Subject: Hot-plug power supply for our rack server

Hello,

We build rack servers and need a slide-in 1400 W power supply that turns 200-240 V mains into one 12 V rail. Two stand side by side and share the load. Either must carry all of it while the other is swapped, and a failed unit must not pull the rail down. We need 200,000 a year.

Technicians swap units from the hot aisle, without tools. The unit must stay locked in its bay until a thumb push of 5 to 20 N frees it, and the cord should have to come out first. The grip must bear a 150 N pull. A status light must be visible from the aisle.

The bay is fixed. It takes a unit nominally 68 mm wide, at most 40.4 mm high and 226 mm long over everything. Only the lock may stand out, by 2 to 3 mm, into a window at the right wall's top corner, whose front edge lies 7 mm behind the unit's face. A peg needs a notch in the left wall's rear edge, 6 mm long, 20 to 27 mm above the underside. The socket takes a gold-plated card edge 1.6 mm thick, 58.5 mm wide and 12 mm long, starting 5 mm from the left side and 4 mm above the underside. Its key needs a slot 1.8 mm wide, 19.8 mm from the left side. The cord has an ordinary C13 plug.

Cooling air comes from the socket end at 5 to 55 °C and must leave into the aisle. The rail must ride through a mains gap of 10 ms at full load and 20 ms at half load. Mass must stay under 1.4 kg. IEC 62368-1 applies.

We press sheet metal, mould plastics and assemble boards. Our dies cut and bend but cannot coin, and we stock no pre-hardened strip.

Regards

## Design

## What the bay and the load demand

- **Current:** 1400 W / 12 V = 117 A, through a card edge 58.5 mm wide.
- **Heat:** I allow 110 W of loss at full load. With a 20 K air rise, 110 / (1.08 × 1005 × 0.020) gives 5.1 l/s of air at 55 °C.
- **Mains gap:** the converter draws about 1.48 kW, so 10 ms needs 14.8 J in store.
- **Hands:** a 150 N pull on the grip, and 5 to 20 N at the release.
- **Safety:** mains parts sit a few millimetres from an earthed case. I want 2.5 mm from mains to earth and 7 mm from mains to the output side, with film where the gap is smaller.

x runs from the left side, y back from the front face (the aisle side), z up from the underside.

## Fitting fan, inlet and card edge into 68 × 40 mm

| Choice | Taken | Alternative | Why it loses |
|---|---|---|---|
| Place of the fan | Front face, drawing air through the unit | Socket end | A 40 mm fan fills the case height, where the card edge must pass |
| C14 inlet | Upright, 24 mm wide | On its side, 31.4 mm wide | 31.4 + 40 = 71.4 mm, over 68 |
| Fan in the case | Floor and top cut away over it | Inside the sheet | 40 + 0.8 + 0.6 = 41.4 mm, over 40.4 |
| Case split | Low base, deep cover | Deep tub, flat lid | The latch's top flange would hang over the earth nut, so it could only be riveted in after the inlet's wiring |
| Control circuits | Two upright cards | All on the main board | 2,730 mm² of cards would make a 63 mm wide board 43 mm longer |
| Lock | One-piece spring latch | Pivoted lever and coil spring | A pivot and a spring to add |

Air enters by a rear grille and passes the bus bars, transformer and heat sinks on its way to the fan. The grille has 55 square holes of 4.7 mm. They open about 1,200 mm², or 44% of the case's end, so 5.1 l/s passes at 4.2 m/s.

## Holding up the rail

The boost stage charges one 560 µF capacitor to 400 V, and the bridge runs down to 275 V. Starting from the trough of the mains ripple, about 390 V, it gives 0.5 × 560 µF × (390² − 275²) = 21 J, or 14 ms. If it is 20% low, 11 ms remain; a 470 µF part would then fall short of 10 ms. The can is 60 mm long, so it lies down.

The half bridge puts 200 V on a 16:1 transformer, which gives 12.5 V before losses. Blocking transistors on the output, which the model leaves out, are to keep a dead unit off the shared rail.

Two copper bars bridge the output planes. Each has a section of 73 mm², so even the whole 117 A is 1.6 A/mm². The planes take about half, which leaves 6.5 A/mm² in the 9 mm² feet, inside their soldered slots.

## A front wall that can be pulled

With the floor cut away under the fan, the front wall joins it only below the inlet. Three features carry the pull:

- A web, bent back out of the inlet's opening, is riveted to a partition that rises from the floor.
- An arm on the left edge runs back to y = 37 and is screwed to the cover.
- The handle's feet sit on two ears bent out of the fan guard, each with one M2.5 screw.

At 150 N the grip sees at most 150 × 38 / 4 = 1,425 N·mm. Its cored section has a modulus of 17.7 mm³, so the stress is about 80 MPa. Glass-filled polyamide bears that when cold, about 100 MPa even if moist; in hot exhaust air it is to be tested, once its strength at 75 °C is worked out.

## One strip of steel as lock, spring and cord guard

The leaf is riveted inside the right wall. Its top flange carries a hook that stands 2.8 mm out, then leaves through a notch in the front wall and ends in a thumb cap.

- **Stroke:** the notch stops the flange after 4.1 mm. The hook's tip has then moved 3.3 mm, so it is clear of the window by 0.5 mm; a stroke of 3.6 mm would leave only 0.1 mm.
- **Force:** the leaf is 16 × 0.8 mm and bends over 22 mm, with the thumb 76 mm ahead of the first rivet. That takes about 7.5 N to bring the hook flush and 9 N at the stop.
- **Stress:** 9 N × 76 mm on the 11 mm left beside the rivet hole is about 580 MPa. Soft 420 stainless would take a set, so it is hardened after bending. At 45 HRC it yields near 1,200 MPa, which also covers the peak at the hole's edge.
- **Cord first:** a finger hangs beside the plug. A plug 19 mm wide stops it after 1.5 mm, with about 1.9 mm of hook still out. The finger reaches down to z = 20, because a slim plug's flat side lies below its cut corner, under about z = 24; a finger ending at z = 25 would miss it by 1 mm.

## Keeping mains off the case

Solder tails end 2.2 mm above the floor and 2.4 mm from the left wall, both under 2.5 mm. Polycarbonate film lines the floor, walls and roof. Silicone-glass sleeves carry the fan's and light's leads over the mains side. The earth blade is 3 mm longer than the others, so it makes first, and its wire goes to a stud welded to the floor.

## Materials and processes at 200,000 a year

| Piece | Material | Process and what it asks |
|---|---|---|
| Base, grille | Galvanised steel 0.8 mm | Progressive die: 0.8 mm bend radius, reliefs, drawn collars for threads |
| Cover | Galvanised steel 0.6 mm | Progressive die; countersinks drilled, as in the base's floor |
| Latch | 420 stainless 0.8 mm | Stamped soft, hardened to 45 HRC: 1.2 mm bend radius |
| Handle; thumb cap | PA6-GF30 V0; PC-ABS V0 | Moulded: draft, slides for side holes |
| Inlet body; screw cups | PBT-GF30 V0; PA6 V0 | Moulded: even walls |
| Inlet blades | Brass C260, nickel-plated | Stamped; bevels ground, as the dies cannot coin; tails staked |
| Heat sinks | Aluminium 6063-T6 | Skived: 0.4 mm fins at 1.6 mm |
| Bus bars | Copper 2 mm, tinned | Progressive die |
| Boards | FR4 1.6 mm | Etched; main board six layers of heavy copper, gold fingers |
| Liners; labels | PC V0 film 0.25 mm; PET 0.1 mm | Steel-rule die: round corners |

Bought: the fan, capacitors, magnetics, semiconductors, connectors, status light, screws, rivets, standoffs and earth stud.

## Order of assembly

1. Weld the earth stud to the base, flare in five standoffs and rivet the partition to its web. Stick in the floor liner and screw on the handle.
2. Stake the blades into the inlet and solder its wires on the bench. Fit the inlet, fasten the earth lug and snap in the light.
3. Screw the power devices to their sinks. Solder sinks, cards and large parts into the main board, and bed the heavy ones in silicone.
4. Lower the board, screw it down and plug in the mains lead.
5. Fit the fan and glue both lead sleeves down.
6. Line the cover, rivet in latch and grille, and push on the cap.
7. Lower the cover, drive three screws, test and label.

## Check against the brief

- **Size:** met. 68 mm wide apart from the hook, 40.2 mm high over the fan's screw cups, 225.3 mm long.
- **Mass under 1.4 kg:** met, at about 0.8 kg. Bought parts are 0.35 kg and sheet steel 0.23 kg, so steel needs no lighter substitute.
- **Lock 2 to 3 mm out:** met, 2.8 mm, with its square face at y = 7.
- **Release at 5 to 20 N, no tools:** met by calculation, about 7.5 to 9 N.
- **Cord first:** to be tested by pulling on the handle. A full-size plug blocks the release. A slim one of 16 mm stops the finger only after 3 mm, and the hook's tip moves 0.6 times as far, so 2.8 − 0.6 × 3 = 1 mm of hook stays out. A hook that stood out 2.3 mm would keep only 0.5 mm and could slip past. A finger set closer would foul plugs 22 mm wide.
- **150 N pull:** met in the handle when cold, by calculation; the hot handle and the front wall's flex are to be tested.
- **Peg, socket and C13 plug:** met in size. But C13 allows pins of 70 °C at most, and the air beside them can reach 75 °C. Their temperature has to be worked out; if it is too high, the inlet needs cooler air, or must become a C16 and your cord a C15.
- **Status light:** met, a 3 mm light above the inlet.
- **Ride-through:** met by calculation, 11 ms at full load and 24 ms at half load with a capacitor 20% low. Missed if ageing takes another 20%: 358 µF holds about 9 ms, or 19 ms at half load, so the new capacitor needs about 680 µF.
- **1400 W, load sharing and a failed partner:** to be tested on a pair of units. Before that, the blocking transistors and the output's rectifiers and capacitors must be chosen and find room in the model.
- **Air towards the aisle:** met.
- **55 °C inlet air:** missed for the capacitor, otherwise to be tested, and the weakest point. The boost sink is estimated at 90 °C with 35 °C air, so about 110 °C here. The capacitor's ripple rating holds at 60 °C, which warmed air may exceed. Air that enters at 55 °C leaves at 55 + 20 = 75 °C, so the capacitor must be a type rated for its ripple at 75 °C; this may take a larger can, and room for it on the board. Its ripple current at full load, the type that bears it and that room have still to be worked out. The fan moves 14 l/s free, but its flow against this packed case is unmeasured.
- **IEC 62368-1:** to be tested.
- **200,000 a year:** the processes chosen suit it, but capacity isn't shown; cycle times are still to be worked out.

The model that follows still has the capacitor rated at 60 °C. Please don't release the unit for production until it is changed.

design.py (build123d, millimetres) builds the pieces and their assembly, and ends with product, the parts list, where each made piece names the folder of its shop programs. Its other words: bodies: what moves as one, the first standing still; joins: how the copies of a body hold; joints: a tree, each at 0 in the pose drawn; stops: copies that meet at the end of a range; cables: drawn only; order: each copy with the way it comes from, and how far; show: about six seconds of the product at work; part_of: the larger machine; in_place: wound, tied or threaded where it sits; limbs: a latch, tab or flap that bends as part of its piece; yearly: how many are made in a year; spec: the ratings, loads, sizes and flows of such a product; tools: tool points with their payload. Part 1 of 2:

FILE: design.py
"""1400 W hot-plug server power supply. x runs across, y from the front wall to the card edge, z up."""
import math

from build123d import *


WIDTH, LENGTH, HEIGHT = 68, 185, 40
T, COVER_T, BEND_R = 0.8, 0.6, 0.8  # sheet of base, grille and latch; of the cover; inside radius
LEFT, RIGHT, ROOF = COVER_T, WIDTH - COVER_T, HEIGHT - COVER_T  # the cover's inner faces
OUTER_R = BEND_R + T
RELIEF, COLLAR_H = 1.2, 0.9  # bend reliefs and tapped collars
STANDOFF_D, STANDOFF_SHANK, STANDOFF_FLARE = 5.5, 4.2, 5
FLANGES_H = (5, 5, 11.5)  # the base's flanges inside the walls, low beside live parts
TAB_L, TABS_Y = 10, (27, 97, 169.5)  # floor tabs in the walls' notches
WALL_FOOT, NOTCH_H = 0.2, 1.3
FRONT_SCREW = (4.4, 33.9)  # y, z in the right wall
LEFT_SCREWS = ((33, 34.3), (180, 7.6))
CSK_D, CSK_H = 5.4, 0.4  # countersinks of the case screws
RIVET_D, RIVET_HEAD, RIVET_HOLE = 3, 4.1, 3.2
LATCH_RIVETS = ((54, 29.8), (64, 29.8))
GRILLE_RIVETS = ((180.7, 31.2), (180.7, 15.8))
SNAP_AT, SNAP_L, SNAP_W, SNAP_H = (180, 4.8), 5.6, 1.8, 0.5  # slot in the right wall, over a lance of the base
LANCE_W, LANCE_L = SNAP_L - 0.6, SNAP_W - 0.1
PANEL_AT, PANEL_L, PANEL_W = (128, 33.3), 23, 7  # sunk panel in the right wall
BEAD_Y, BEAD_L, BEAD_W, SUNK, BOSS_R = 179, 54, 2, 0.3, 0.3  # bead across the top
VENT, VENT_PITCH, VENTS = 4.7, 5.6, (11, 5)
GRILLE_FOOT = 8
KEY_L, KEY_Z = 6, (20, 27)  # notch in the left wall for the bay's peg, which stops a unit that is upside down
LABEL_AT, LABEL_W, LABEL_L, HUB_LABEL_D, FILM = (33, 104.5), 53, 111, 21, 0.1

# Fan: 40 mm frame with screws on a 32 mm square
FAN, FAN_L, FAN_PITCH, FAN_X, FAN_Z = 40, 28, 32, 21.7, HEIGHT / 2
FAN_BORE, FAN_FLANGE, FAN_HUB, FAN_FLAT = 38, 3.5, 24.5, 20
BAY_X, BAY_Y = FAN_X + FAN / 2 + 0.5, T + FAN_L + 0.5  # floor and top are cut away over the fan
GUARD_HUB, GUARD_REACH = 21.8, 18.3
FAN_HOLE, FAN_SCREW_D, FAN_SCREW_L = 3.5, 4, 11
CUP_D, CUP_H, CUP_FLOOR = 8.2, 3, 0.9
LEAD_D, LEAD_PITCH, LEAD_ANGLE, LEAD_Z = 0.9, 0.95, 152, 10.1

# Handle, on two ears of the front wall
HANDLE_Z, HANDLE_W, HANDLE_L, BAR_W, BAR_H, RIB = 19, 43, 28.3, 5, 4.8, 1.1
FOOT_L, FOOT_H, FOOT_T, HANDLE_HOLE = 8, 12.4, 3.9, 2.7
SEAT_DEPTH, SEAT_H, SEAT_Y = 2.4, 8, (-6.2, 2)
EAR_W, EAR_TIP, EAR_L, EAR_Y = 12, 6, 5.7, -3.3
EAR_X = HANDLE_W / 2 - FOOT_T  # from the fan's axis to an ear's outer face

# Partition: bent up from the floor and riveted to a web of the front wall, it takes the handle's pull and the inlet's screw
WEB_X, WEB_L, WEB_Z, WEB_GAP = 43.6, 15, (6.5, 27), 0.05
PARTITION_X, PARTITION_L = WEB_X + T + WEB_GAP, 24.5
WEB_RIVETS, WEB_HOLE = ((11.5, 9.5), (11.5, 24)), 2.2

INLET_X, INLET_Z, INLET_W, INLET_H, INLET_RIM = 55.4, 16.4, 24, 31.4, 2.5
RECESS_W, RECESS_H, RECESS_L, RECESS_KEY, INLET_WALL, INLET_FLOOR = 16.3, 24.25, 18, 4.6, 1.1, 1.5
BLADE_W, BLADE_T, BLADE_L, EARTH_LEAD, BLADE_GAP, EARTH_OFF = 4, 2, 14, 3, 14, 4
TIP_L, TIP_W, TIP_T = 1.6, 2.4, 1  # the blades' lead-in
TAIL_W, TAIL_L, TAIL_GRIP, TAIL_FLAT = 3, 8, 3.5, 1.4
LUG_Y, LUG_W, LUG_L, LUG_HOLE = 20.3, 6, 7, 2.3  # the lug for its screw
LUG_X = PARTITION_X + T - INLET_X
BLADES = {"L": (-EARTH_OFF / 2, BLADE_GAP / 2), "N": (-EARTH_OFF / 2, -BLADE_GAP / 2), "E": (EARTH_OFF / 2, 0)}
BLADE_Y = RECESS_L - INLET_RIM
STUD_AT, BARREL_OUT, BARREL_H = (62, 28), 6.2, 5.5  # earth stud on the floor, open from above, and its bent lug
LED_X, LED_Z, LED_HOLE = 48.5, 35.3, 4.6

# Latch: its hook stands in a window of the bay
PLATE_Z, SHELF_Z, PLATE_X, PLATE_W = 37.6, 34.1, 57.1, 9.3
LATCH_R = 1.2  # inside radius of its bends
HOOK_Y, HOOK_L, HOOK_OUT = 7, 8.5, 2.8
NOTCH_X, NOTCH_Z = 53, 36.6
CRANK_Y, FINGER_X, FINGER_Y, FINGER_W, FINGER_Z = -2.2, 67.2, -10.8, 5.7, 20
LEAF_Y = (17, 32, 46, 50, 68.5)  # nose, flange's end, joggle's ends, tail
LEAF_LOW, LEAF_Z, LEAF_H, JOGGLE = 20, 25.4, 10.6, 0.7
TONGUE_W, TONGUE_L, SOCKET_L, BARB, BARB_Y = 4.8, 9.5, 10, 0.6, 4.5
CAP_X, CAP_Y, CAP_W, CAP_L, CAP_H, PAD_H = 58.8, FINGER_Y - FINGER_W, 8.8, 11.8, 4.6, 5.6
LATCH_ROOT, LATCH_SWING = LEAF_Y[2], 5.1

BOARD_T, BOARD_Z, BOARD_SIDE, BOARD_Y = 1.6, 4, 2.5, 30
NOSE_X, NOSE_Y, STUD_ROOM = 53, 25, 4.5  # the nose takes the earth screw; beside it the board stands back from the stud
DECK = BOARD_Z + BOARD_T
EDGE_X, EDGE_Y, KEY_X = (5, 63.5), 197, 19.8
SUPPORTS = ((47.5, 29), (6, 34.3), (35, 113.5), (61.7, 148), (17, 180.5))
LINER_T, LINER_END, LINER_Z = 0.25, 175.5, FLANGES_H[0] + 0.5  # insulating film on floor, walls and roof
FLOOR_LINER_Y, ROOF_LINER_Y = STUD_AT[1] + STUD_ROOM, BAY_Y + 0.3  # front edges
LEFT_LINER, RIGHT_LINER = (LEFT_SCREWS[0][0] + 4.5, ROOF - 1), (LATCH_RIVETS[0][0] + 3, LEAF_Z - 1)  # front edge and top

# Skived heat sinks, each with its front end, its length and its devices
SINK_X, SINK_LIFT, SINK_BASE, FIN, FIN_H, FIN_PITCH, FINS = 25, 2, 5, 0.4, 8, 1.6, 19
SINK_H = FIN + FIN_PITCH * (FINS - 1)
SINKS = {"boost": (33.5, 47, ("D1", "Q1", "D2")), "bridge": (82, 26, ("Q2", "Q3"))}
SINK_PIN_AT, SINK_PIN_DEPTH = (0.2, 0.8), 6  # shares of the length
DEVICE_Z, SINK_THREAD, SINK_DRILL = 17.4, 4, 4.8  # the screws' height over the board; depths of their holes
DEVICE_TAB, BRIDGE_TAB, DEVICE_LEAD = 2.8, 3.5, 2.8

# Bus bars in the plus and the return: they bridge the planes between the capacitors, and cool them
BUS_T, BUS_R, BUS_H, BUS_L, BUS_FLANGE, BUS_FOOT, BUS_FEET = 2, 2, 28, 17, 11, 4.5, (-6, 6)

# Two cards along the left wall; their x is the product's y
CARD_X, CARD_H, CONTROL_Y, MANAGEMENT_Y = 4, 30, (91, 154), (155, 183)
HEADER_UP, HEADER_OUT, HEADER_PITCH = 3, 3.7, 2
HEADER_X = CARD_X + BOARD_T + HEADER_OUT

# Leads of the large parts: (hole, places about the part's origin)
FILTER_LEADS = (1.3, [(-6.5, -2.5), (-6.5, 2.5), (6.5, -2.5), (6.5, 2.5)])
BOOST_LEADS = (1.4, [(0, -4.5), (0, 4.5)])
TANK_LEADS = (1.4, [(0, -3), (0, 3)])
BULK_LEADS = (1.4, [(5, 0), (-5, 0)])
BRIDGE_LEADS = (1.6, [(5.08 * k, -DEVICE_LEAD) for k in (-1.5, -0.5, 0.5, 1.5)])
SWITCH_LEADS = (1.3, [(4.25 * k, -DEVICE_LEAD) for k in (-1, 0, 1)])
DIODE_LEADS = (1.3, [(5.08 * k, -DEVICE_LEAD) for k in (-0.5, 0.5)])
PRIMARY_LEADS = (1.5, [(-7.5, -11), (7.5, -11)])
FOIL_W, FOIL_T, FOIL_LEGS = 6.5, 1.5, [(-13, 2), (0, 8.5), (0, 12.5), (13, 2)]
STANDBY_LEADS = (0.9, [(-7, 6), (-7, 1), (-7, -3.5), (-7, -6), (7, 2.5), (7, -2.5)])
HOT_PINS = (0.8, [(HEADER_PITCH * k, 0) for k in (0, 1, 2, 3, 4, 5, 6, 9, 10, 12, 14)])  # gaps for creepage
STANDBY_PINS, COLD_PINS = ((0.8, [(HEADER_PITCH * k, HEADER_PITCH * row) for k in range(count) for row in (0, 1)]) for count in (3, 11))
MAINS_PINS, MAINS_PLUG = (1.7, [(3.96, 0), (-3.96, 0)]), (11.8, 8.5, 16.5)  # with the sizes of the mated plug
FAN_PINS, FAN_PLUG = (0.8, [(2 * k - 3, -3) for k in range(4)]), (10, 8, 4.8)
LIGHT_PINS, LIGHT_PLUG = (0.8, [(-1, 0), (1, 0)]), (6, 4.5, 8)
SLOT_PLAY, SINK_PIN_HOLE = 0.4, 2.2
CAN_R, CAN_L, CAN_LIFT = 12.5, 60, 0.4  # the bulk capacitor, lying
MAIN_CORE, STANDBY_CORE = (35, 28, 31), (17, 15, 9)
FOIL_SLOT, BUS_SLOT = (FOIL_W + SLOT_PLAY, FOIL_T + SLOT_PLAY), (BUS_FOOT + 1.5, BUS_T + SLOT_PLAY)

# Where they stand: x, y, turn, leads
HEADER_PARTS = {"J4": (93, HEADER_UP, 0, HOT_PINS), "J5": (147, HEADER_UP, 0, STANDBY_PINS), "J6": (157, HEADER_UP, 0, COLD_PINS)}
MAIN_PARTS = {
    "J2": (58.5, 37, 0, MAINS_PINS), "L1": (45.7, 44, 90, FILTER_LEADS), "L2": (8, 49, 90, FILTER_LEADS),
    "L3": (10.1, 75.5, -90, BOOST_LEADS), "L4": (17, 118, -90, TANK_LEADS),
    "D1": (SINK_X, 45, -90, BRIDGE_LEADS), "Q1": (SINK_X, 62.5, -90, SWITCH_LEADS),
    "D2": (SINK_X, 74.5, -90, DIODE_LEADS), "Q2": (SINK_X, 88.5, -90, SWITCH_LEADS),
    "Q3": (SINK_X, 101.5, -90, SWITCH_LEADS), "C1": (53.4, 119.5, 0, BULK_LEADS),
    "T1": (34.5, 142, 0, PRIMARY_LEADS), "D9": (61.7, 154, 180, LIGHT_PINS),
    **{ref: (HEADER_X, y, 90, (hole, [(u, -v) for u, v in places])) for ref, (y, _, _, (hole, places)) in HEADER_PARTS.items()}}
CONTROL_PARTS = {"J4": HEADER_PARTS["J4"], "J5": HEADER_PARTS["J5"], "T2": (137, 22, 0, STANDBY_LEADS)}
MANAGEMENT_PARTS = {"J6": HEADER_PARTS["J6"], "J3": (177, 21.5, 0, FAN_PINS)}
BUS_BARS = ((17.7, 166.5), (34.5, 166.5))
SINK_PINS = [(SINK_X + SINK_BASE / 2, y + share * length) for y, length, _ in SINKS.values() for share in SINK_PIN_AT]

# Sleeves take the low-voltage leads over the mains side: the fan's on the cards' top edges, the light's on the bulk capacitor
SLEEVE_R, SLEEVE_BORE, SLEEVE_L = 1.6, 2.4, 125
FAN_WAY = (CARD_X + BOARD_T / 2, 38, DECK + CARD_H + SLEEVE_R)
LIGHT_WAY = (MAIN_PARTS["C1"][0] + SLEEVE_R, 18, DECK + CAN_LIFT + CAN_R + math.sqrt((CAN_R + SLEEVE_R) ** 2 - SLEEVE_R ** 2))

LOW = (Align.CENTER, Align.CENTER, Align.MIN)
HIGH = (Align.CENTER, Align.CENTER, Align.MAX)


def span(x0, x1, y0, y1, radius=0, mode=Mode.ADD):
    """A rectangle of the current sketch, between limits."""
    with Locations(((x0 + x1) / 2, (y0 + y1) / 2)):
        if radius:
            RectangleRounded(abs(x1 - x0), abs(y1 - y0), radius, mode=mode)
        else:
            Rectangle(abs(x1 - x0), abs(y1 - y0), mode=mode)


def bend(start, end, corner, t=T, r=BEND_R):
    """A right-angle bend about the axis from start to end; corner points to its outside."""
    axis = Vector(end) - Vector(start)
    with BuildPart() as arc:
        with BuildSketch(Plane(start, corner, axis)):
            Circle(r + t)
            Circle(r, mode=Mode.SUBTRACT)
            Rectangle(r + t, r + t, rotation=-45, align=Align.MIN, mode=Mode.INTERSECT)
        extrude(amount=axis.length)
    return arc.part


def on_wall(x, y, z, way):
    return Location(Plane((x, y, z), (0, 1, 0), (way, 0, 0)))


def lance(place):
    """A tab that steps out of the sheet: a ramp at its root, a square catch at its end."""
    root = -LANCE_L / 2
    with Locations(place):
        Box(LANCE_W, LANCE_L, T, align=HIGH, mode=Mode.SUBTRACT)
    with BuildSketch(Plane(place * Rot(0, 90, 90))) as tab:
        Polygon((root, -T), (root + SNAP_H, SNAP_H - T), (-root, SNAP_H - T), (-root, SNAP_H), (root + SNAP_H, SNAP_H), (root, 0), align=None)
    extrude(tab.sketch, LANCE_W / 2, both=True)


def collar(place, thread):
    """A tapped collar, drawn up from the sheet's inner face."""
    with Locations(place):
        Cylinder((thread + T) / 2, COLLAR_H, align=LOW)
        Cylinder(thread / 2, 2 * (T + COLLAR_H), mode=Mode.SUBTRACT)


def countersink(place, diameter):
    with Locations(place):
        Cone(diameter / 2 - CSK_H, diameter / 2, CSK_H, align=HIGH, mode=Mode.SUBTRACT)
        Cylinder(diameter / 2 - CSK_H, T, align=HIGH, mode=Mode.SUBTRACT)


def boss(place, length, width):
    """The shape of an emboss, from the sizes of its root; its walls rise at 45 degrees."""
    with BuildPart() as shape:
        with BuildSketch(place):
            RectangleRounded(length, width, SUNK + BOSS_R)
        extrude(amount=SUNK, taper=45)
    return shape.part


def c14_outline(grow):
    w, h, key = RECESS_W / 2, RECESS_H / 2, RECESS_KEY
    with BuildSketch() as outline:
        Polygon((-w, -h), (w - key, -h), (w, key - h), (w, h - key), (w - key, h), (-w, h), align=None)
        fillet(outline.vertices().group_by(Axis.X)[0], 2)
        fillet(outline.vertices().filter_by(lambda v: v.X > 0), 0.8)
        if grow:
            offset(amount=grow)
    return outline.sketch


def guard_windows():
    """Four windows between slanted spokes and a hub disc."""
    reach, cheek = GUARD_REACH, 11.8
    with BuildSketch() as window:
        Polygon((-cheek, 13), (-1, 9.2), (8.3, 4), (cheek, 11.7), (cheek, 15.7), (7.5, reach), (-7.5, reach), (-cheek, 15.7), align=None)
        Circle(GUARD_HUB / 2, mode=Mode.SUBTRACT)
        fillet(window.vertices(), 0.6)
    with BuildSketch() as windows:
        with PolarLocations(0, 4):
            add(window.sketch)
    return windows.sketch


def make_base():
    x0, x1 = LEFT + OUTER_R, RIGHT - OUTER_R  # where the side bends begin
    arm_z = (LEFT_SCREWS[0][1] - 3.7, LEFT_SCREWS[0][1] + 3.7)
    ear_z = (HANDLE_Z - EAR_W / 2, HANDLE_Z + EAR_W / 2)
    ear_root = EAR_X + BEND_R
    foot_x, web_root = (PARTITION_X + OUTER_R, x1 - RELIEF), WEB_X - BEND_R
    cheek_z, gap, low = OUTER_R + RELIEF, TAB_L / 2 + RELIEF, FAN_Z - FAN / 2
    with BuildPart() as base:
        with BuildSketch():  # floor
            Polygon((x0, BAY_Y), (BAY_X, BAY_Y), (BAY_X, PARTITION_L + RELIEF), (foot_x[0], PARTITION_L + RELIEF), (foot_x[0], OUTER_R),
                    (foot_x[1], OUTER_R), (foot_x[1], cheek_z), (x1, cheek_z), (x1, LENGTH), (x0, LENGTH), align=None)
        extrude(amount=T)
        for x, face, way in ((x0, LEFT, -1), (x1, RIGHT - T, 1)):  # flanges, between the tabs
            for start, end, height in zip([y + gap for y in TABS_Y], [y - gap for y in TABS_Y[1:]] + [LENGTH], FLANGES_H):
                add(bend((x, start, OUTER_R), (x, end, OUTER_R), (way, 0, -1)))
                with BuildSketch(Plane.YZ.offset(face)) as flange:
                    span(start, end, OUTER_R, height)
                    fillet(flange.vertices().group_by(Axis.Y)[-1], 1)
                extrude(amount=T)
        with BuildSketch():  # tabs
            for y in TABS_Y:
                span(x1 - 1, WIDTH, y - TAB_L / 2, y + TAB_L / 2, 0.5)
                if y > BAY_Y:
                    span(0, x0 + 1, y - TAB_L / 2, y + TAB_L / 2, 0.5)
        extrude(amount=T)
        add(bend((foot_x[0], cheek_z, OUTER_R), (foot_x[0], PARTITION_L, OUTER_R), (-1, 0, -1)))
        with BuildSketch(Plane.YZ.offset(PARTITION_X)) as partition:
            span(cheek_z, PARTITION_L, OUTER_R, WEB_Z[1])
            fillet(partition.vertices().group_by(Axis.Y)[-1], 2)
            with Locations((LUG_Y, INLET_Z)):
                Circle(1.7, mode=Mode.SUBTRACT)
            with Locations(*WEB_RIVETS):
                Circle(WEB_HOLE / 2, mode=Mode.SUBTRACT)
        extrude(amount=T)

        add(bend((foot_x[0], OUTER_R, OUTER_R), (foot_x[1], OUTER_R, OUTER_R), (0, -1, -1)))
        with BuildSketch(Plane.XZ) as wall:  # front wall
            span(x0, BAY_X, low, low + FAN)
            fillet(wall.vertices().sort_by_distance((x0, low))[1:], 2)
            span(BAY_X - 1, x1, cheek_z, NOTCH_Z)
            span(BAY_X - 1, NOTCH_X, cheek_z, ROOF)
            span(*foot_x, OUTER_R, cheek_z)
            with Locations((FAN_X, FAN_Z)):
                add(guard_windows(), mode=Mode.SUBTRACT)
                with GridLocations(FAN_PITCH, FAN_PITCH, 2, 2):
                    Circle(FAN_SCREW_D / 2 + 0.15, mode=Mode.SUBTRACT)
            for way in (-1, 1):
                span(FAN_X + way * EAR_X, FAN_X + way * ear_root, *ear_z, mode=Mode.SUBTRACT)
            with Locations((INLET_X, INLET_Z)):
                add(c14_outline(INLET_WALL + 0.1), mode=Mode.SUBTRACT)
            span(web_root, INLET_X, WEB_Z[0] - RELIEF, WEB_Z[1] + RELIEF, mode=Mode.SUBTRACT)
            with Locations((LED_X, LED_Z)):
                Circle(LED_HOLE / 2, mode=Mode.SUBTRACT)
        extrude(amount=-T)
        add(bend((web_root, OUTER_R, WEB_Z[0]), (web_root, OUTER_R, WEB_Z[1]), (1, -1, 0)))
        with BuildSketch(Plane.YZ.offset(WEB_X)) as web:  # bent back out of the inlet's opening
            span(OUTER_R, WEB_L, *WEB_Z)
            fillet(web.vertices().group_by(Axis.X)[-1], 2)
            with Locations(*WEB_RIVETS):
                Circle(WEB_HOLE / 2, mode=Mode.SUBTRACT)
        extrude(amount=T)
        for way in (-1, 1):  # ears, bent forward out of the windows
            x = FAN_X + way * ear_root
            add(bend((x, -BEND_R, ear_z[0]), (x, -BEND_R, ear_z[1]), (-way, 1, 0)))
            with BuildSketch(Plane.YZ.offset(FAN_X + way * EAR_X)) as ear:
                Polygon((-BEND_R, ear_z[1]), (-EAR_L, HANDLE_Z + EAR_TIP / 2), (-EAR_L, HANDLE_Z - EAR_TIP / 2), (-BEND_R, ear_z[0]), align=None)
                fillet(ear.vertices().group_by(Axis.X)[0], 2)
            extrude(amount=-way * T)

        add(bend((x0, OUTER_R, low), (x0, OUTER_R, arm_z[1]), (-1, -1, 0)))
        with BuildSketch(Plane.YZ.offset(LEFT)) as arm:  # stiffens the wall's edge and ties it to the cover
            span(OUTER_R, FRONT_SCREW[0] + 4, low, arm_z[1])
            span(OUTER_R, LEFT_SCREWS[0][0] + 4, *arm_z)
            fillet(arm.vertices().filter_by(lambda v: v.X > 2 * OUTER_R), 2)
        extrude(amount=T)
        add(bend((x1, OUTER_R, cheek_z), (x1, OUTER_R, NOTCH_Z), (1, -1, 0)))
        with BuildSketch(Plane.YZ.offset(RIGHT)) as cheek:  # takes the front screw
            span(OUTER_R, FRONT_SCREW[0] + 4, cheek_z, NOTCH_Z)
            fillet(cheek.vertices().filter_by(lambda v: v.X > 2 * OUTER_R), 1)
        extrude(amount=-T)
        for place, thread in COLLARS:
            collar(place, thread)
        for place in FLARES:
            countersink(place, STANDOFF_FLARE)
        lance(LANCE)
    return base.part

def make_cover():
    r = BEND_R + COVER_T
    x0, x1, top = r, WIDTH - r, HEIGHT - r
    with BuildPart() as cover:
        with BuildSketch(Plane.XY.offset(ROOF)) as roof:
            Polygon((BAY_X, 0), (x1, 0), (x1, LENGTH), (x0, LENGTH), (x0, BAY_Y), (BAY_X, BAY_Y), align=None)
            fillet(roof.vertices().filter_by(lambda v: abs(v.X - BAY_X) < 0.1), 0.5)
        extrude(amount=COVER_T)
        for x, face, start, way in ((x0, 0, BAY_Y, -1), (x1, RIGHT, 0, 1)):
            add(bend((x, start, top), (x, LENGTH, top), (way, 0, 1), COVER_T))
            with BuildSketch(Plane.YZ.offset(face)) as side:
                span(0, LENGTH, WALL_FOOT, top)
                fillet(side.vertices().group_by(Axis.Y)[0], 0.6)
                for y in TABS_Y:
                    if y > start:
                        span(y - TAB_L / 2 - 0.2, y + TAB_L / 2 + 0.2, -1, NOTCH_H, 0.5, Mode.SUBTRACT)
                if way > 0:
                    with Locations(SNAP_AT):
                        RectangleRounded(SNAP_L, SNAP_W, 0.4, mode=Mode.SUBTRACT)
                else:
                    span(LENGTH - KEY_L, LENGTH + 1, *KEY_Z, 0.5, Mode.SUBTRACT)
            extrude(amount=COVER_T)
        with BuildSketch(Plane.XY.offset(NOTCH_Z + 0.2)):  # the hook's slot, through the corner
            span(x1 - 0.4, WIDTH, HOOK_Y - 0.4, HOOK_Y + HOOK_L + 0.7)
        extrude(amount=HEIGHT, mode=Mode.SUBTRACT)
        for place, diameter in COUNTERSINKS:
            countersink(place, diameter)
        for place, length, width in EMBOSSES:
            add(boss(place, length, width))
            add(boss(place * Pos(0, 0, -COVER_T), length, width), mode=Mode.SUBTRACT)
    return cover.part


def make_rear_grille():
    x0, x1, y = LEFT + OUTER_R, RIGHT - OUTER_R, LENGTH - OUTER_R
    low, high = FLANGES_H[-1] + 0.6, ROOF - 2
    with BuildPart() as grille:
        with BuildSketch(Plane.XZ.offset(-LENGTH)):
            span(x0, x1, GRILLE_FOOT, ROOF)
            with Locations((WIDTH / 2, (GRILLE_FOOT + ROOF) / 2)):
                with GridLocations(VENT_PITCH, VENT_PITCH, *VENTS):
                    RectangleRounded(VENT, VENT, 0.5, mode=Mode.SUBTRACT)
        extrude(amount=T)
        tabs = ((x0, LEFT, -1, low, KEY_Z[0] - 0.5), (x0, LEFT, -1, KEY_Z[1] + 0.5, high), (x1, RIGHT - T, 1, low, high))
        for x, face, way, z0, z1 in tabs:
            add(bend((x, y, z0), (x, y, z1), (way, 1, 0)))
            with BuildSketch(Plane.YZ.offset(face)) as tab:
                span(GRILLE_RIVETS[0][0] - 4.5, y, z0, z1)
                fillet(tab.vertices().group_by(Axis.X)[0], 1.5)
                with Locations(*GRILLE_RIVETS):
                    Circle(RIVET_HOLE / 2, mode=Mode.SUBTRACT)
            extrude(amount=T)
    return grille.part


def make_latch():
    nose, heel, jog0, jog1, tail = LEAF_Y
    face, outer = RIGHT - JOGGLE, LATCH_R + T
    fold_x, fold_z = face - outer, PLATE_Z - LATCH_R
    x0, x1, tip = PLATE_X, PLATE_X + PLATE_W, WIDTH + HOOK_OUT
    web_y = CRANK_Y - outer
    shelf_y, web_z = web_y - LATCH_R, SHELF_Z + outer
    finger_x, finger_z = FINGER_X - outer, SHELF_Z - LATCH_R
    t0, t1 = CAP_X - TONGUE_W / 2, CAP_X + TONGUE_W / 2
    with BuildPart() as latch:
        with BuildSketch():  # the leaf, joggled off the wall
            with BuildLine():
                FilletPolyline((face, nose), (face, jog0), (RIGHT, jog1), (RIGHT, tail), radius=outer)
                offset(amount=T, side=Side.LEFT)
            make_face()
        extrude(amount=fold_z)
        with BuildSketch(Plane.YZ.offset(WIDTH)) as side:
            Polygon((nose, fold_z), (nose, LEAF_Z + 4), (heel, LEAF_LOW), (jog1 + 3, LEAF_LOW), (jog1 + 6, LEAF_Z), (tail, LEAF_Z),
                    (tail, LEAF_Z + LEAF_H), (heel + 2, LEAF_Z + LEAF_H), (heel, fold_z), align=None)
            fillet(side.vertices().filter_by(lambda v: v.Y < fold_z - 0.1), 1)
            with Locations(*LATCH_RIVETS):
                Circle(RIVET_HOLE / 2, mode=Mode.SUBTRACT)
        extrude(amount=-5, mode=Mode.INTERSECT)
        add(bend((fold_x, nose, fold_z), (fold_x, heel, fold_z), (1, 0, 1), r=LATCH_R))
        with BuildSketch(Plane.XY.offset(PLATE_Z)) as plate:  # top flange with the hook; its shoulder rests on the wall
            Polygon((x0, CRANK_Y), (x1, CRANK_Y), (x1, 1.5), (RIGHT, 2.5), (RIGHT, HOOK_Y), (tip, HOOK_Y), (tip, HOOK_Y + 1.5),
                    (RIGHT, HOOK_Y + HOOK_L), (fold_x - 0.5, HOOK_Y + HOOK_L), (fold_x - 0.5, nose), (fold_x, nose), (fold_x, heel),
                    (fold_x - 1.5, heel), (x0, nose - 4), align=None)
            fillet(plate.vertices().group_by(Axis.X)[-1], 0.5)
        extrude(amount=T)
        add(bend((x0, CRANK_Y, fold_z), (x1, CRANK_Y, fold_z), (0, -1, 1), r=LATCH_R))  # crank
        with BuildSketch(Plane.XZ.offset(-web_y)):
            span(x0, x1, web_z, fold_z)
        extrude(amount=-T)
        add(bend((x0, shelf_y, web_z), (x1, shelf_y, web_z), (0, 1, -1), r=LATCH_R))
        with BuildSketch(Plane.XY.offset(SHELF_Z)):  # shelf and barbed tongue
            Polygon((x0, shelf_y), (x0, FINGER_Y), (t0 - 1, CAP_Y + 2), (t0 - 1, CAP_Y), (t0, CAP_Y), (t0, CAP_Y - BARB_Y),
                    (t0 - BARB, CAP_Y - BARB_Y), (t0 + 0.6, CAP_Y - TONGUE_L), (t1 - 0.6, CAP_Y - TONGUE_L), (t1, CAP_Y - TONGUE_L + 2),
                    (t1, CAP_Y), (finger_x, CAP_Y), (finger_x, FINGER_Y), (finger_x - 0.5, FINGER_Y), (finger_x - 0.5, FINGER_Y + RELIEF),
                    (x1, FINGER_Y + 2 * RELIEF), (x1, shelf_y), align=None)
        extrude(amount=T)
        add(bend((finger_x, CAP_Y, finger_z), (finger_x, FINGER_Y, finger_z), (1, 0, 1), r=LATCH_R))
        with BuildSketch(Plane.YZ.offset(FINGER_X)) as finger:  # hangs beside the plug; one 16 to 22 wide blocks the release
            span(CAP_Y, FINGER_Y, FINGER_Z, finger_z)
            fillet(finger.vertices().group_by(Axis.Y)[0], 2.5)
        extrude(amount=-T)
    return latch.part


def socket_outline():
    with BuildSketch() as outline:
        Rectangle(TONGUE_W + 0.25, T + 0.25)
        Rectangle(3, 2.2)
    return outline.sketch


def make_thumb_cap():
    left, right = -CAP_W / 2 - 0.3, CAP_W / 2 - 0.3
    with BuildPart() as cap:
        with BuildSketch() as plan:
            span(left, right, -CAP_L, 0)
            fillet(plan.vertices().sort_by_distance((left, -CAP_L))[0], 1.5)
        extrude(amount=CAP_H / 2, both=True)
        fillet(cap.edges().filter_by(Plane.XY).filter_by(lambda e: e.center().Y < -0.1 and e.center().X < right - 0.1), 0.4)
        with BuildSketch():  # thumb pad
            span(right - 1.2, right, -CAP_L, 0)
        extrude(amount=PAD_H / 2, both=True)
        with BuildSketch(Plane.YZ.offset(right)):
            with Locations((-CAP_L / 2, 0)):
                with GridLocations(1.65, 1.8, 7, 3):
                    RectangleRounded(1.1, 1, 0.25)
        extrude(amount=0.45, taper=10)
        with BuildSketch(Plane.XY.offset(CAP_H / 2)):  # boss on top
            span(-2, 1.6, 2.2 - CAP_L, 7.4 - CAP_L, 0.6)
        extrude(amount=1)
        fillet(cap.edges().group_by(Axis.Z)[-1], 0.3)
        with BuildSketch(Plane.XZ):  # socket for the tongue
            add(socket_outline())
        extrude(amount=SOCKET_L, taper=0.5, mode=Mode.SUBTRACT)
        with BuildSketch(Plane.XY.offset((T + 0.1) / 2)):  # window for the barb
            span(-TONGUE_W / 2 - 1.05, -TONGUE_W / 2, -BARB_Y - 3, -BARB_Y + 0.2)
        extrude(amount=-CAP_H, mode=Mode.SUBTRACT)
    return cap.part


def make_handle():
    out, inner = HANDLE_W / 2, HANDLE_W / 2 - BAR_W
    front = -HANDLE_L
    with BuildPart() as handle:
        with BuildSketch() as loop:
            span(-out, out, front, -FOOT_L + RIB)
            fillet(loop.vertices().group_by(Axis.Y)[0], 2.5)
            span(-inner, inner, front + BAR_W, 0, 1.5, Mode.SUBTRACT)
        extrude(amount=BAR_H / 2, both=True, taper=1)
        with BuildSketch() as pockets:  # cored from both sides, between ribs
            span(inner + RIB, out - RIB, -FOOT_L - 7, -FOOT_L - 0.2, 0.4)
            span(inner + RIB, out - RIB, front + BAR_W + RIB, -FOOT_L - 7 - RIB, 0.4)
            span(11.5, out - RIB, front + RIB, front + BAR_W - RIB, 1)
            mirror(about=Plane.YZ)
        for way in (-1, 1):
            extrude(pockets.sketch.moved(Pos(0, 0, way * 0.8)), amount=BAR_H, dir=(0, 0, way), mode=Mode.SUBTRACT)
        with BuildSketch(Plane.XY.offset(0.8)):  # the middle of the grip is cored from below
            for way in (-1, 1):
                span(way * RIB / 2, way * (11.5 - RIB), front + RIB, front + BAR_W - RIB, 0.4)
        extrude(amount=-BAR_H, mode=Mode.SUBTRACT)
        for way in (-1, 1):
            with BuildSketch():  # foot
                Polygon(*[(way * x, y) for x, y in ((out, -FOOT_L), (out, 0), (EAR_X + BEND_R, 0), (EAR_X, -BEND_R), (EAR_X, -FOOT_L))][::way], align=None)
            extrude(amount=FOOT_H / 2, both=True, taper=0.5)
            with BuildSketch(Plane.XZ.offset(FOOT_L - 0.1)):  # gusset
                Polygon(*[(way * x, z) for x, z in ((EAR_X + 0.2, FOOT_H / 2), (inner - 1, BAR_H / 2), (inner - 1, -BAR_H / 2), (EAR_X + 0.2, -FOOT_H / 2))][::way], align=None)
            extrude(amount=-1.5)
            with BuildSketch(Plane.YZ.offset(way * out)):  # seat of the screw's head
                span(*SEAT_Y, -SEAT_H / 2, SEAT_H / 2, 1)
            extrude(amount=-way * SEAT_DEPTH, mode=Mode.SUBTRACT)
        with BuildSketch(Plane.YZ):
            with Locations((EAR_Y, 0)):
                Circle(HANDLE_HOLE / 2)
        extrude(amount=out, both=True, mode=Mode.SUBTRACT)
    return handle.part


def make_screw_cup():
    bore = FAN_SCREW_D / 2 + 0.1
    with BuildPart() as cup:
        with BuildSketch(Plane.XZ):
            Polygon((bore, 0), (CUP_D / 2, 0), (CUP_D / 2 - 0.05, CUP_H), (3, CUP_H), (2.95, CUP_FLOOR), (bore, CUP_FLOOR), align=None)
        revolve()
        fillet(cup.edges().group_by(Axis.Z)[-1], 0.3)
    return cup.part


def make_inlet_body():
    with BuildPart() as body:
        with BuildSketch(Plane.XZ):
            RectangleRounded(INLET_W, INLET_H, 1.5)
        extrude(amount=INLET_RIM)
        chamfer(body.edges().group_by(Axis.Y)[0], 0.5)
        with BuildSketch(Plane.XZ):
            add(c14_outline(INLET_WALL))
        extrude(amount=-BLADE_Y - INLET_FLOOR, taper=0.5)
        with BuildSketch(Plane.XZ.offset(-BLADE_Y - INLET_FLOOR)):  # lug
            span(LUG_X, LUG_X + LUG_L, -LUG_W / 2, LUG_W / 2)
        extrude(amount=-LUG_W, taper=0.5)
        fillet(body.edges().filter_by(Axis.X).group_by(Axis.Y)[-1], 2.5)
        with Locations(on_wall(LUG_X, LUG_Y, 0, 1)):
            Cylinder(LUG_HOLE / 2, LUG_L - 1, align=LOW, mode=Mode.SUBTRACT)
        with BuildSketch(Plane.XZ.offset(INLET_RIM)):
            add(c14_outline(0))
        extrude(amount=-RECESS_L, taper=0.5, mode=Mode.SUBTRACT)
        with BuildSketch(Plane.XZ.offset(-BLADE_Y)):  # sleeves that grip the blades
            with Locations(*BLADES.values()):
                RectangleRounded(TAIL_W + 2 * INLET_WALL, BLADE_T + 2 * INLET_WALL, INLET_WALL)
        extrude(amount=-TAIL_GRIP)
        with BuildSketch(Plane.XZ):
            with Locations(*BLADES.values()):
                Rectangle(TAIL_W, BLADE_T)
        extrude(amount=-BLADE_Y - TAIL_GRIP, mode=Mode.SUBTRACT)
    return body.part


def blade(length, staked, bevelled):
    """Its shoulder lies on the inlet's floor; behind the sleeve its tail is pressed flat, which locks it and takes the wire."""
    w, tail, end = BLADE_W / 2, TAIL_W / 2, TAIL_GRIP if staked else TAIL_L
    with BuildPart() as piece:
        with BuildSketch():
            Polygon((0, -length), (TIP_W / 2, -length), (w, TIP_L - length), (w, 0), (tail, 0), (tail, end), (0, end), align=None)
            mirror(about=Plane.YZ)
        extrude(amount=BLADE_T / 2, both=True)
        if bevelled:
            with BuildSketch(Plane.YZ):
                Polygon((-length, TIP_T / 2), (TIP_L - length, BLADE_T / 2), (-length, BLADE_T / 2), align=None)
                mirror(about=Plane.XZ)
            extrude(amount=w, both=True, mode=Mode.SUBTRACT)
        if staked:
            with BuildSketch():
                span(-tail * BLADE_T / TAIL_FLAT, tail * BLADE_T / TAIL_FLAT, TAIL_GRIP, TAIL_L)
            extrude(amount=TAIL_FLAT / 2, both=True)
    return piece.part


def make_line_blade(staked=True, bevelled=True):
    return blade(BLADE_L, staked, bevelled)


def make_earth_blade(staked=True, bevelled=True):
    return blade(BLADE_L + EARTH_LEAD, staked, bevelled)


def film(width, length, radius, t=FILM):
    with BuildPart() as piece:
        with BuildSketch():
            RectangleRounded(width, length, radius)
        extrude(amount=t)
    return piece.part


def make_rating_label():
    return film(LABEL_W, LABEL_L, 1.5)


def make_fan_foil():
    return film(FAN_FLAT, FAN_L - 2, 0.5)


def make_roof_liner():
    return film(WIDTH - 4, LINER_END - ROOF_LINER_Y, 1, LINER_T)


def make_hub_label():
    with BuildPart() as label:
        Cylinder(HUB_LABEL_D / 2, FILM, align=LOW)
    return label.part


def make_floor_liner():
    room = STANDOFF_D / 2 + 0.4
    with BuildPart() as liner:
        with BuildSketch():
            span(LEFT + OUTER_R, RIGHT - OUTER_R, FLOOR_LINER_Y, LINER_END, 1)
            span(0, SUPPORTS[1][0] + room, 0, SUPPORTS[1][1] + room, 1, Mode.SUBTRACT)
            with Locations(*SUPPORTS[2:]):
                Circle(room, mode=Mode.SUBTRACT)
        extrude(amount=LINER_T)
    return liner.part


def wall_liner(front, top):
    return film(LINER_END - front, top - LINER_Z, 1, LINER_T)


def make_left_liner():
    return wall_liner(*LEFT_LINER)


def make_right_liner():
    return wall_liner(*RIGHT_LINER)


def stand(parts, ref):
    x, y, turn, _ = parts[ref]
    return Location((x, y, 0), turn)


def lead_holes(parts):
    for ref, (*_, (hole, places)) in parts.items():
        with Locations(*[stand(parts, ref) * Pos(p) for p in places]):
            Circle(hole / 2, mode=Mode.SUBTRACT)


def make_main_board():
    x0, x1, back = BOARD_SIDE, WIDTH - BOARD_SIDE, STUD_AT[1] + STUD_ROOM
    with BuildPart() as board:
        with BuildSketch() as outline:
            Polygon((x0, BOARD_Y), (BAY_X + 0.5, BOARD_Y), (BAY_X + 0.5, NOSE_Y), (NOSE_X, NOSE_Y), (NOSE_X, back), (x1, back),
                    (x1, LENGTH), (EDGE_X[1], LENGTH), (EDGE_X[1], EDGE_Y), (EDGE_X[0], EDGE_Y), (EDGE_X[0], LENGTH), (x0, LENGTH), align=None)
            span(KEY_X - 0.9, KEY_X + 0.9, LENGTH + 3, EDGE_Y, mode=Mode.SUBTRACT)  # key slot
            fillet(outline.vertices(), 0.8)
            with Locations(*SUPPORTS):
                Circle(1.6, mode=Mode.SUBTRACT)
            with Locations(*SINK_PINS):
                Circle(SINK_PIN_HOLE / 2, mode=Mode.SUBTRACT)
            lead_holes(MAIN_PARTS)
            with Locations(*[stand(MAIN_PARTS, "T1") * Pos(p) for p in FOIL_LEGS]):
                SlotOverall(*FOIL_SLOT, mode=Mode.SUBTRACT)
            with Locations(*[(x, y + foot) for x, y in BUS_BARS for foot in BUS_FEET]):
                SlotOverall(*BUS_SLOT, rotation=90, mode=Mode.SUBTRACT)
        extrude(amount=BOARD_T)
    return board.part


def card(ends, parts):
    with BuildPart() as board:
        with BuildSketch():
            span(*ends, 0, CARD_H, 1)
            lead_holes(parts)
        extrude(amount=BOARD_T)
    return board.part


def make_control_card():
    return card(CONTROL_Y, CONTROL_PARTS)


def make_management_card():
    return card(MANAGEMENT_Y, MANAGEMENT_PARTS)


def heat_sink(front, length, devices):
    with BuildPart() as sink:
        with BuildSketch(Plane.XZ):
            span(0, SINK_BASE, 0, SINK_H)
            for k in range(FINS):
                span(0, SINK_BASE + FIN_H, FIN_PITCH * k, FIN_PITCH * k + FIN)
        extrude(amount=-length)
        with Locations(*[on_wall(0, MAIN_PARTS[ref][1] - front, DEVICE_Z - SINK_LIFT, 1) for ref in devices]):
            Cylinder(1.5, SINK_THREAD, align=LOW, mode=Mode.SUBTRACT)
            Cylinder(1.25, SINK_DRILL, align=LOW, mode=Mode.SUBTRACT)
        with Locations(*[(SINK_BASE / 2, share * length, 0) for share in SINK_PIN_AT]):
            Cylinder(1, SINK_PIN_DEPTH, align=LOW, mode=Mode.SUBTRACT)
    return sink.part


def make_boost_sink():
    return heat_sink(*SINKS["boost"])


def make_bridge_sink():
    return heat_sink(*SINKS["bridge"])


def make_bus_bar():
    end, top, x = BUS_L / 2, BUS_H - BUS_R - BUS_T, BUS_T / 2 + BUS_R
    with BuildPart() as bar:
        with BuildSketch(Plane.YZ):
            span(-end, end, 0, top)
            for y in BUS_FEET:
                span(y - BUS_FOOT / 2, y + BUS_FOOT / 2, -BOARD_T - 1, 1, 0.7)
        extrude(amount=BUS_T / 2, both=True)
        add(bend((x, -end, top), (x, end, top), (-1, 0, 1), BUS_T, BUS_R))
        with BuildSketch(Plane.XY.offset(BUS_H)) as fin:
            span(x, BUS_FLANGE, -end, end)
            fillet(fin.vertices().group_by(Axis.X)[-1], 1.5)
        extrude(amount=-BUS_T)
    return bar.part


# Bought parts

def make_fan_frame():
    with BuildPart() as frame:
        with BuildSketch(Plane.XZ, Plane.XZ.offset(FAN_FLANGE - FAN_L)):
            RectangleRounded(FAN, FAN, (FAN - FAN_PITCH) / 2)
        extrude(amount=-FAN_FLANGE)
        rims = frame.edges().group_by(Axis.Y)
        chamfer(rims[0] + rims[-1], 0.3)
        with BuildSketch(Plane.XZ.offset(-FAN_FLANGE)):
            Circle(FAN / 2 - 0.1)
            Rectangle(FAN, FAN_FLAT)
            Rectangle(FAN_FLAT, FAN)
            with GridLocations(FAN_PITCH, FAN_PITCH, 2, 2):
                Circle(3.6)
        extrude(amount=2 * FAN_FLANGE - FAN_L)
        with BuildSketch(Plane.XZ):
            Circle(FAN_BORE / 2)
            with GridLocations(FAN_PITCH, FAN_PITCH, 2, 2):
                Circle(FAN_HOLE / 2)
            span(-FAN, 2 - FAN / 2, LEAD_Z - 2, LEAD_Z + 2)  # channel for the leads
        extrude(amount=-FAN_L, mode=Mode.SUBTRACT)
        with BuildSketch(Plane.XZ.offset(-0.6)):  # motor base on four slanted struts
            Circle(FAN_HUB / 2)
            with PolarLocations(FAN_BORE / 2 + 0.3, 4):
                Rectangle(9.5, 0.9, rotation=33, align=(Align.MAX, Align.CENTER))
            Rectangle(FAN_BORE / 2 + 0.3, 3.8, rotation=LEAD_ANGLE, align=(Align.MIN, Align.CENTER))
        extrude(amount=-4)
        with BuildSketch(Plane.XZ):
            with PolarLocations(FAN_HUB / 2 - 2, 1, LEAD_ANGLE):
                Rectangle(FAN / 2, 4.2, align=(Align.MIN, Align.CENTER))
        extrude(amount=-2, mode=Mode.SUBTRACT)
    return frame.part

def make_fan_rotor():
    low, high, tip = 5, FAN_L - 0.5, FAN_BORE / 2 - 0.5
    with BuildPart() as vane:
        for r, lean in ((FAN_HUB / 2 - 4, 66), (tip + 1, 48)):
            c, s = math.cos(math.radians(lean)), math.sin(math.radians(lean))
            half = 7.5 / s
            with BuildSketch(Plane((r, 0, (low + high) / 2), (0, c, s), (1, 0, 0))):
                with BuildLine():
                    ThreePointArc((-half, 0), (0, 2), (half, 0))
                    ThreePointArc((half, 0), (0, 1), (-half, 0))
                make_face()
        loft()
        Cylinder(tip, FAN_L, align=LOW, mode=Mode.INTERSECT)
    with BuildPart() as rotor:
        with Locations((0, 0, low)):
            Cylinder(FAN_HUB / 2 - 0.5, high - low, align=LOW)
        fillet(rotor.edges().group_by(Axis.Z)[-1], 2)
        with PolarLocations(0, 5):
            add(vane.part)
    return rotor.part


def cross_recess(top, size, depth):
    with BuildSketch(Plane.XY.offset(top)) as cross:
        Rectangle(size, size / 4)
        Rectangle(size / 4, size)
    extrude(cross.sketch, -depth, taper=8, mode=Mode.SUBTRACT)


def pan_screw(d, length, head_d, head_h):
    with BuildPart() as screw:
        Cylinder(head_d / 2, head_h, align=LOW)
        fillet(screw.edges().group_by(Axis.Z)[-1], head_h / 2)
        Cylinder(d / 2, length, align=HIGH)
        chamfer(screw.edges().group_by(Axis.Z)[0], 0.3)
        cross_recess(head_h, 0.62 * head_d, 0.65 * head_h)
    return screw.part


def make_case_screw():
    with BuildPart() as screw:
        Cone(CSK_D / 2 - CSK_H, CSK_D / 2, CSK_H, align=HIGH)
        Cylinder(1.5, 3, align=HIGH)
        cross_recess(0, 2.5, 1.3)
    return screw.part


def turned(*profile):
    with BuildPart() as piece:
        with BuildSketch(Plane.XZ):
            Polygon(*profile, align=None)
        revolve()
    return piece.part


def make_rivet():
    r, head, grip = RIVET_D / 2, RIVET_HEAD / 2, COVER_T + T
    return turned((r - 0.2, 0), (r - 0.3, -grip - 0.4), (head, -grip - 0.4), (head, -grip), (r, -grip), (r, -CSK_H), (head - CSK_H, -CSK_H), (head, 0))


def make_web_rivet():
    grip = 2 * T + WEB_GAP
    return turned((0.7, 0.3), (0.7, -grip - 0.4), (1.4, -grip - 0.4), (1.4, -grip), (1, -grip), (1, 0), (1.5, 0), (1.5, 0.3))


def make_standoff():
    shank, barrel = STANDOFF_SHANK / 2, STANDOFF_D / 2
    return turned((1.5, 0), (STANDOFF_FLARE / 2, 0), (shank, CSK_H), (shank, T), (barrel, T), (barrel, BOARD_Z), (1.5, BOARD_Z))


def make_sink_pin():  # its knurl, 2.25 over the crests, is drawn plain
    return turned((0, -BOARD_T - 1), (1, -BOARD_T - 1), (1, 0), (1.4, 0), (1.4, SINK_LIFT), (1.02, SINK_LIFT), (1.02, SINK_LIFT + 5), (0, SINK_LIFT + 5))


def make_earth_stud():
    return turned((0, 0), (2.25, 0), (2.25, 0.8), (1.5, 0.8), (1.5, 6.8), (0, 6.8))


def make_lock_washer():
    return turned((1.6, 0), (3, 0), (3, 0.4), (1.6, 0.4))


def make_earth_nut():
    with BuildPart() as nut:
        with BuildSketch():
            RegularPolygon(2.75, 6, major_radius=False)
            Circle(1.5, mode=Mode.SUBTRACT)
        extrude(amount=2.4)
    return nut.part


def make_earth_lug():
    with BuildPart() as lug:
        with BuildSketch():
            Circle(2.85)
            span(0, BARREL_OUT - 1, -1.2, 1.2)
            Circle(1.6, mode=Mode.SUBTRACT)
        extrude(amount=0.75)
        with BuildSketch():
            with Locations((BARREL_OUT, 0)):
                Circle(1.65)
                Circle(0.9, mode=Mode.SUBTRACT)
        extrude(amount=BARREL_H)
    return lug.part


def make_light_holder():
    r = LED_HOLE / 2 - 0.05
    return turned((1.55, 0.3), (1.55, -3.5), (r - 0.2, -3.5), (r + 0.4, -T - 0.1), (r, -T - 0.1), (r, 0), (3.2, 0), (3.1, 0.7), (2.4, 0.9))


def make_status_light():
    with BuildPart() as led:
        Cylinder(1.5, 5.16, align=LOW)
        fillet(led.edges().group_by(Axis.Z)[-1], 1.45)
        Cylinder(1.9, 1, align=LOW)
        with GridLocations(2.5, 0, 2, 1):
            Box(0.5, 0.5, 4, align=HIGH)
    return led.part


def leads(kind, top):
    hole, places = kind
    with Locations(*[(x, y, top) for x, y in places]):
        Cylinder(hole / 2 - 0.15, top + BOARD_T + 1, align=HIGH)


def choke(diameter, width, kind):
    """A wound ring, upright on its plastic base."""
    with BuildPart() as piece:
        with BuildSketch(Plane.XY.offset(diameter / 2 + 0.5)):
            span(0.2 * diameter, diameter / 2, -width / 2, width / 2, 0.1 * diameter)
        revolve(axis=Axis((0, 0, diameter / 2 + 0.5), (0, 1, 0)))
        Box(0.75 * diameter, width - 2, 1.5, align=LOW)
        leads(kind, 1)
    return piece.part


def device(width, height, depth, tab, kind):
    """An insulated power package, with its back on y = 0; the thermal paste under it is left off"""
    top = DEVICE_Z + 4
    with BuildPart() as piece:
        with BuildSketch(Plane.XZ):
            span(-width / 2, width / 2, top - height, top, 0.8)
            with Locations((0, DEVICE_Z)):
                Circle(1.65, mode=Mode.SUBTRACT)
        extrude(amount=tab)
        with BuildSketch(Plane.XZ):
            span(-width / 2, width / 2, top - height, DEVICE_Z - 4, 0.8)
        extrude(amount=depth)
        leads(kind, top - height + 1)
    return piece.part


def make_bulk_capacitor():
    axis, hole = CAN_R + CAN_LIFT, BULK_LEADS[0]
    with BuildPart() as can:
        with BuildSketch(Plane.XZ.offset(1.5)):
            with Locations((0, axis)):
                Circle(CAN_R)
        extrude(amount=CAN_L)
        fillet(can.edges().filter_by(GeomType.CIRCLE), 1)
        leads(BULK_LEADS, axis + 1)
        with Locations(*[(x, -0.8, axis) for x, _ in BULK_LEADS[1]]):
            Box(hole + 0.2, 3, 3)
    return can.part


def make_capacitor_bed():
    with BuildPart() as bed:
        with BuildSketch(Plane.XZ.offset(CAN_L / 3)):
            span(-7, 7, 0, 3)
            with Locations((0, CAN_R + CAN_LIFT)):
                Circle(CAN_R, mode=Mode.SUBTRACT)
        extrude(amount=CAN_L / 2)
    return bed.part


def make_card_stay():
    """A bead from the standby transformer's core to the main one's: it holds the control card upright."""
    gap = MAIN_PARTS["T1"][0] - MAIN_CORE[0] / 2 - (CARD_X + BOARD_T + STANDBY_CORE[2])
    with BuildPart() as stay:
        with BuildSketch():
            RectangleRounded(8, 8, 3)
        extrude(amount=gap)
    return stay.part


def make_lead_sleeve():
    with BuildPart() as sleeve:
        with BuildSketch(Plane.XZ):
            Circle(SLEEVE_R)
            Circle(SLEEVE_BORE / 2, mode=Mode.SUBTRACT)
        extrude(amount=-SLEEVE_L)
    return sleeve.part


def transformer(length, width, height):
    """A ferrite core round an upright winding, on its header."""
    Box(length, width, 2, align=LOW)
    Cylinder(min(length, width) / 2 - 0.5, height - 1, align=LOW)
    with BuildSketch(Plane.XZ) as core:
        span(-length / 2, length / 2, 2, height)
        span(-0.39 * length, 0.39 * length, 0.2 * height, 0.86 * height, mode=Mode.SUBTRACT)
    extrude(core.sketch, 0.36 * width, both=True)


def make_main_transformer():
    with BuildPart() as piece:
        transformer(*MAIN_CORE)
        leads(PRIMARY_LEADS, 1)
        with BuildSketch():
            with Locations(*FOIL_LEGS):
                SlotOverall(FOIL_W, FOIL_T)
        extrude(amount=-BOARD_T - 1)
    return piece.part


def make_standby_transformer():
    with BuildPart() as piece:
        transformer(*STANDBY_CORE)
        leads(STANDBY_LEADS, 1)
    return piece.part


def header(kind):
    """Right-angle pins, from the card's face down into the main board."""
    hole, places = kind
    with BuildPart() as piece:
        with BuildSketch():
            span(-1, places[-1][0] + 1, -1, places[-1][1] + 1)
        extrude(amount=1.5)
        for row in {v for _, v in places}:
            pins = [(u, v) for u, v in places if v == row]
            leads((hole, pins), HEADER_OUT + row + 0.3)
            with BuildSketch(Plane.XZ.offset(-row - 0.3)):
                with Locations(*[(u, HEADER_OUT + row) for u, _ in pins]):
                    Rectangle(0.45, 0.45)
            extrude(amount=HEADER_UP + row + BOARD_T + 1.3)
    return piece.part


def plug(kind, sizes):
    """A wire-to-board header with its plug in it."""
    with BuildPart() as piece:
        Box(*sizes, align=LOW)
        chamfer(piece.edges().group_by(Axis.Z)[-1], 0.5)
        leads(kind, 1)
    return piece.part


# Places

def facing(x, y, z, way=-1):
    """A place whose z points out of the front wall, or into the case."""
    return Location((x, y, z), (-90 * way, 0, 0))


def on_main(ref):
    return Pos(0, 0, DECK) * stand(MAIN_PARTS, ref)


def on_card(ref):
    return CARD * Pos(0, 0, BOARD_T) * stand(CONTROL_PARTS | MANAGEMENT_PARTS, ref)


CARD = Location(Plane.YZ.offset(CARD_X)) * Pos(0, DECK, 0)
RIVETS = [on_wall(WIDTH, y, z, 1) for y, z in LATCH_RIVETS + GRILLE_RIVETS] + [on_wall(0, y, z, -1) for y, z in GRILLE_RIVETS]
CASE_SCREWS = [on_wall(WIDTH, *FRONT_SCREW, 1)] + [on_wall(0, y, z, -1) for y, z in LEFT_SCREWS]
HANDLE_SCREWS = [on_wall(FAN_X + way * (HANDLE_W / 2 - SEAT_DEPTH), EAR_Y, HANDLE_Z, way) for way in (-1, 1)]
COUNTERSINKS = [(place, CSK_D) for place in CASE_SCREWS] + [(place, RIVET_HEAD) for place in RIVETS]
COLLARS = [(place * Rot(180, 0, 0) * Pos(0, 0, depth + T), thread)
           for places, depth, thread in ((CASE_SCREWS, COVER_T, 3), (HANDLE_SCREWS, FOOT_T - SEAT_DEPTH, 2.5)) for place in places]
EMBOSSES = [(on_wall(RIGHT, *PANEL_AT, -1), PANEL_L, PANEL_W), (Location((WIDTH / 2, BEAD_Y, ROOF), (180, 0, 0)), BEAD_L, BEAD_W)]
FLARES = [Location((x, y, 0), (180, 0, 0)) for x, y in SUPPORTS]
LANCE = on_wall(RIGHT, *SNAP_AT, 1) * Rot(0, 0, 180)
FAN_HOLES = [(FAN_X + a * FAN_PITCH / 2, FAN_Z + b * FAN_PITCH / 2) for a in (-1, 1) for b in (-1, 1)]
DEVICE_SEATS = [on_wall(SINK_X - (BRIDGE_TAB if ref == "D1" else DEVICE_TAB), MAIN_PARTS[ref][1], DECK + DEVICE_Z, -1) for *_, refs in SINKS.values() for ref in refs]
STUD = Location((*STUD_AT, T), -90)
LED_Y = 4.5

if __name__ == "__main__":
    cup, rivet, standoff, sink_pin, bus_bar = make_screw_cup(), make_rivet(), make_standoff(), make_sink_pin(), make_bus_bar()
    line_blade, case_screw, web_rivet = make_line_blade(), make_case_screw(), make_web_rivet()
    fan_screw, handle_screw = pan_screw(FAN_SCREW_D, FAN_SCREW_L, 5.5, 2.2), pan_screw(2.5, 4, 5, 2.1)
    board_screw, device_screw = pan_screw(3, 5, 5.6, 2.4), pan_screw(3, 6, 5.6, 2.4)
    filter_choke, switch, sleeve = choke(21, 10, FILTER_LEADS), device(11, 16, 4.7, DEVICE_TAB, SWITCH_LEADS), make_lead_sleeve()
    blades = {k: Location((INLET_X + x, BLADE_Y, INLET_Z + z)) for k, (x, z) in BLADES.items()}
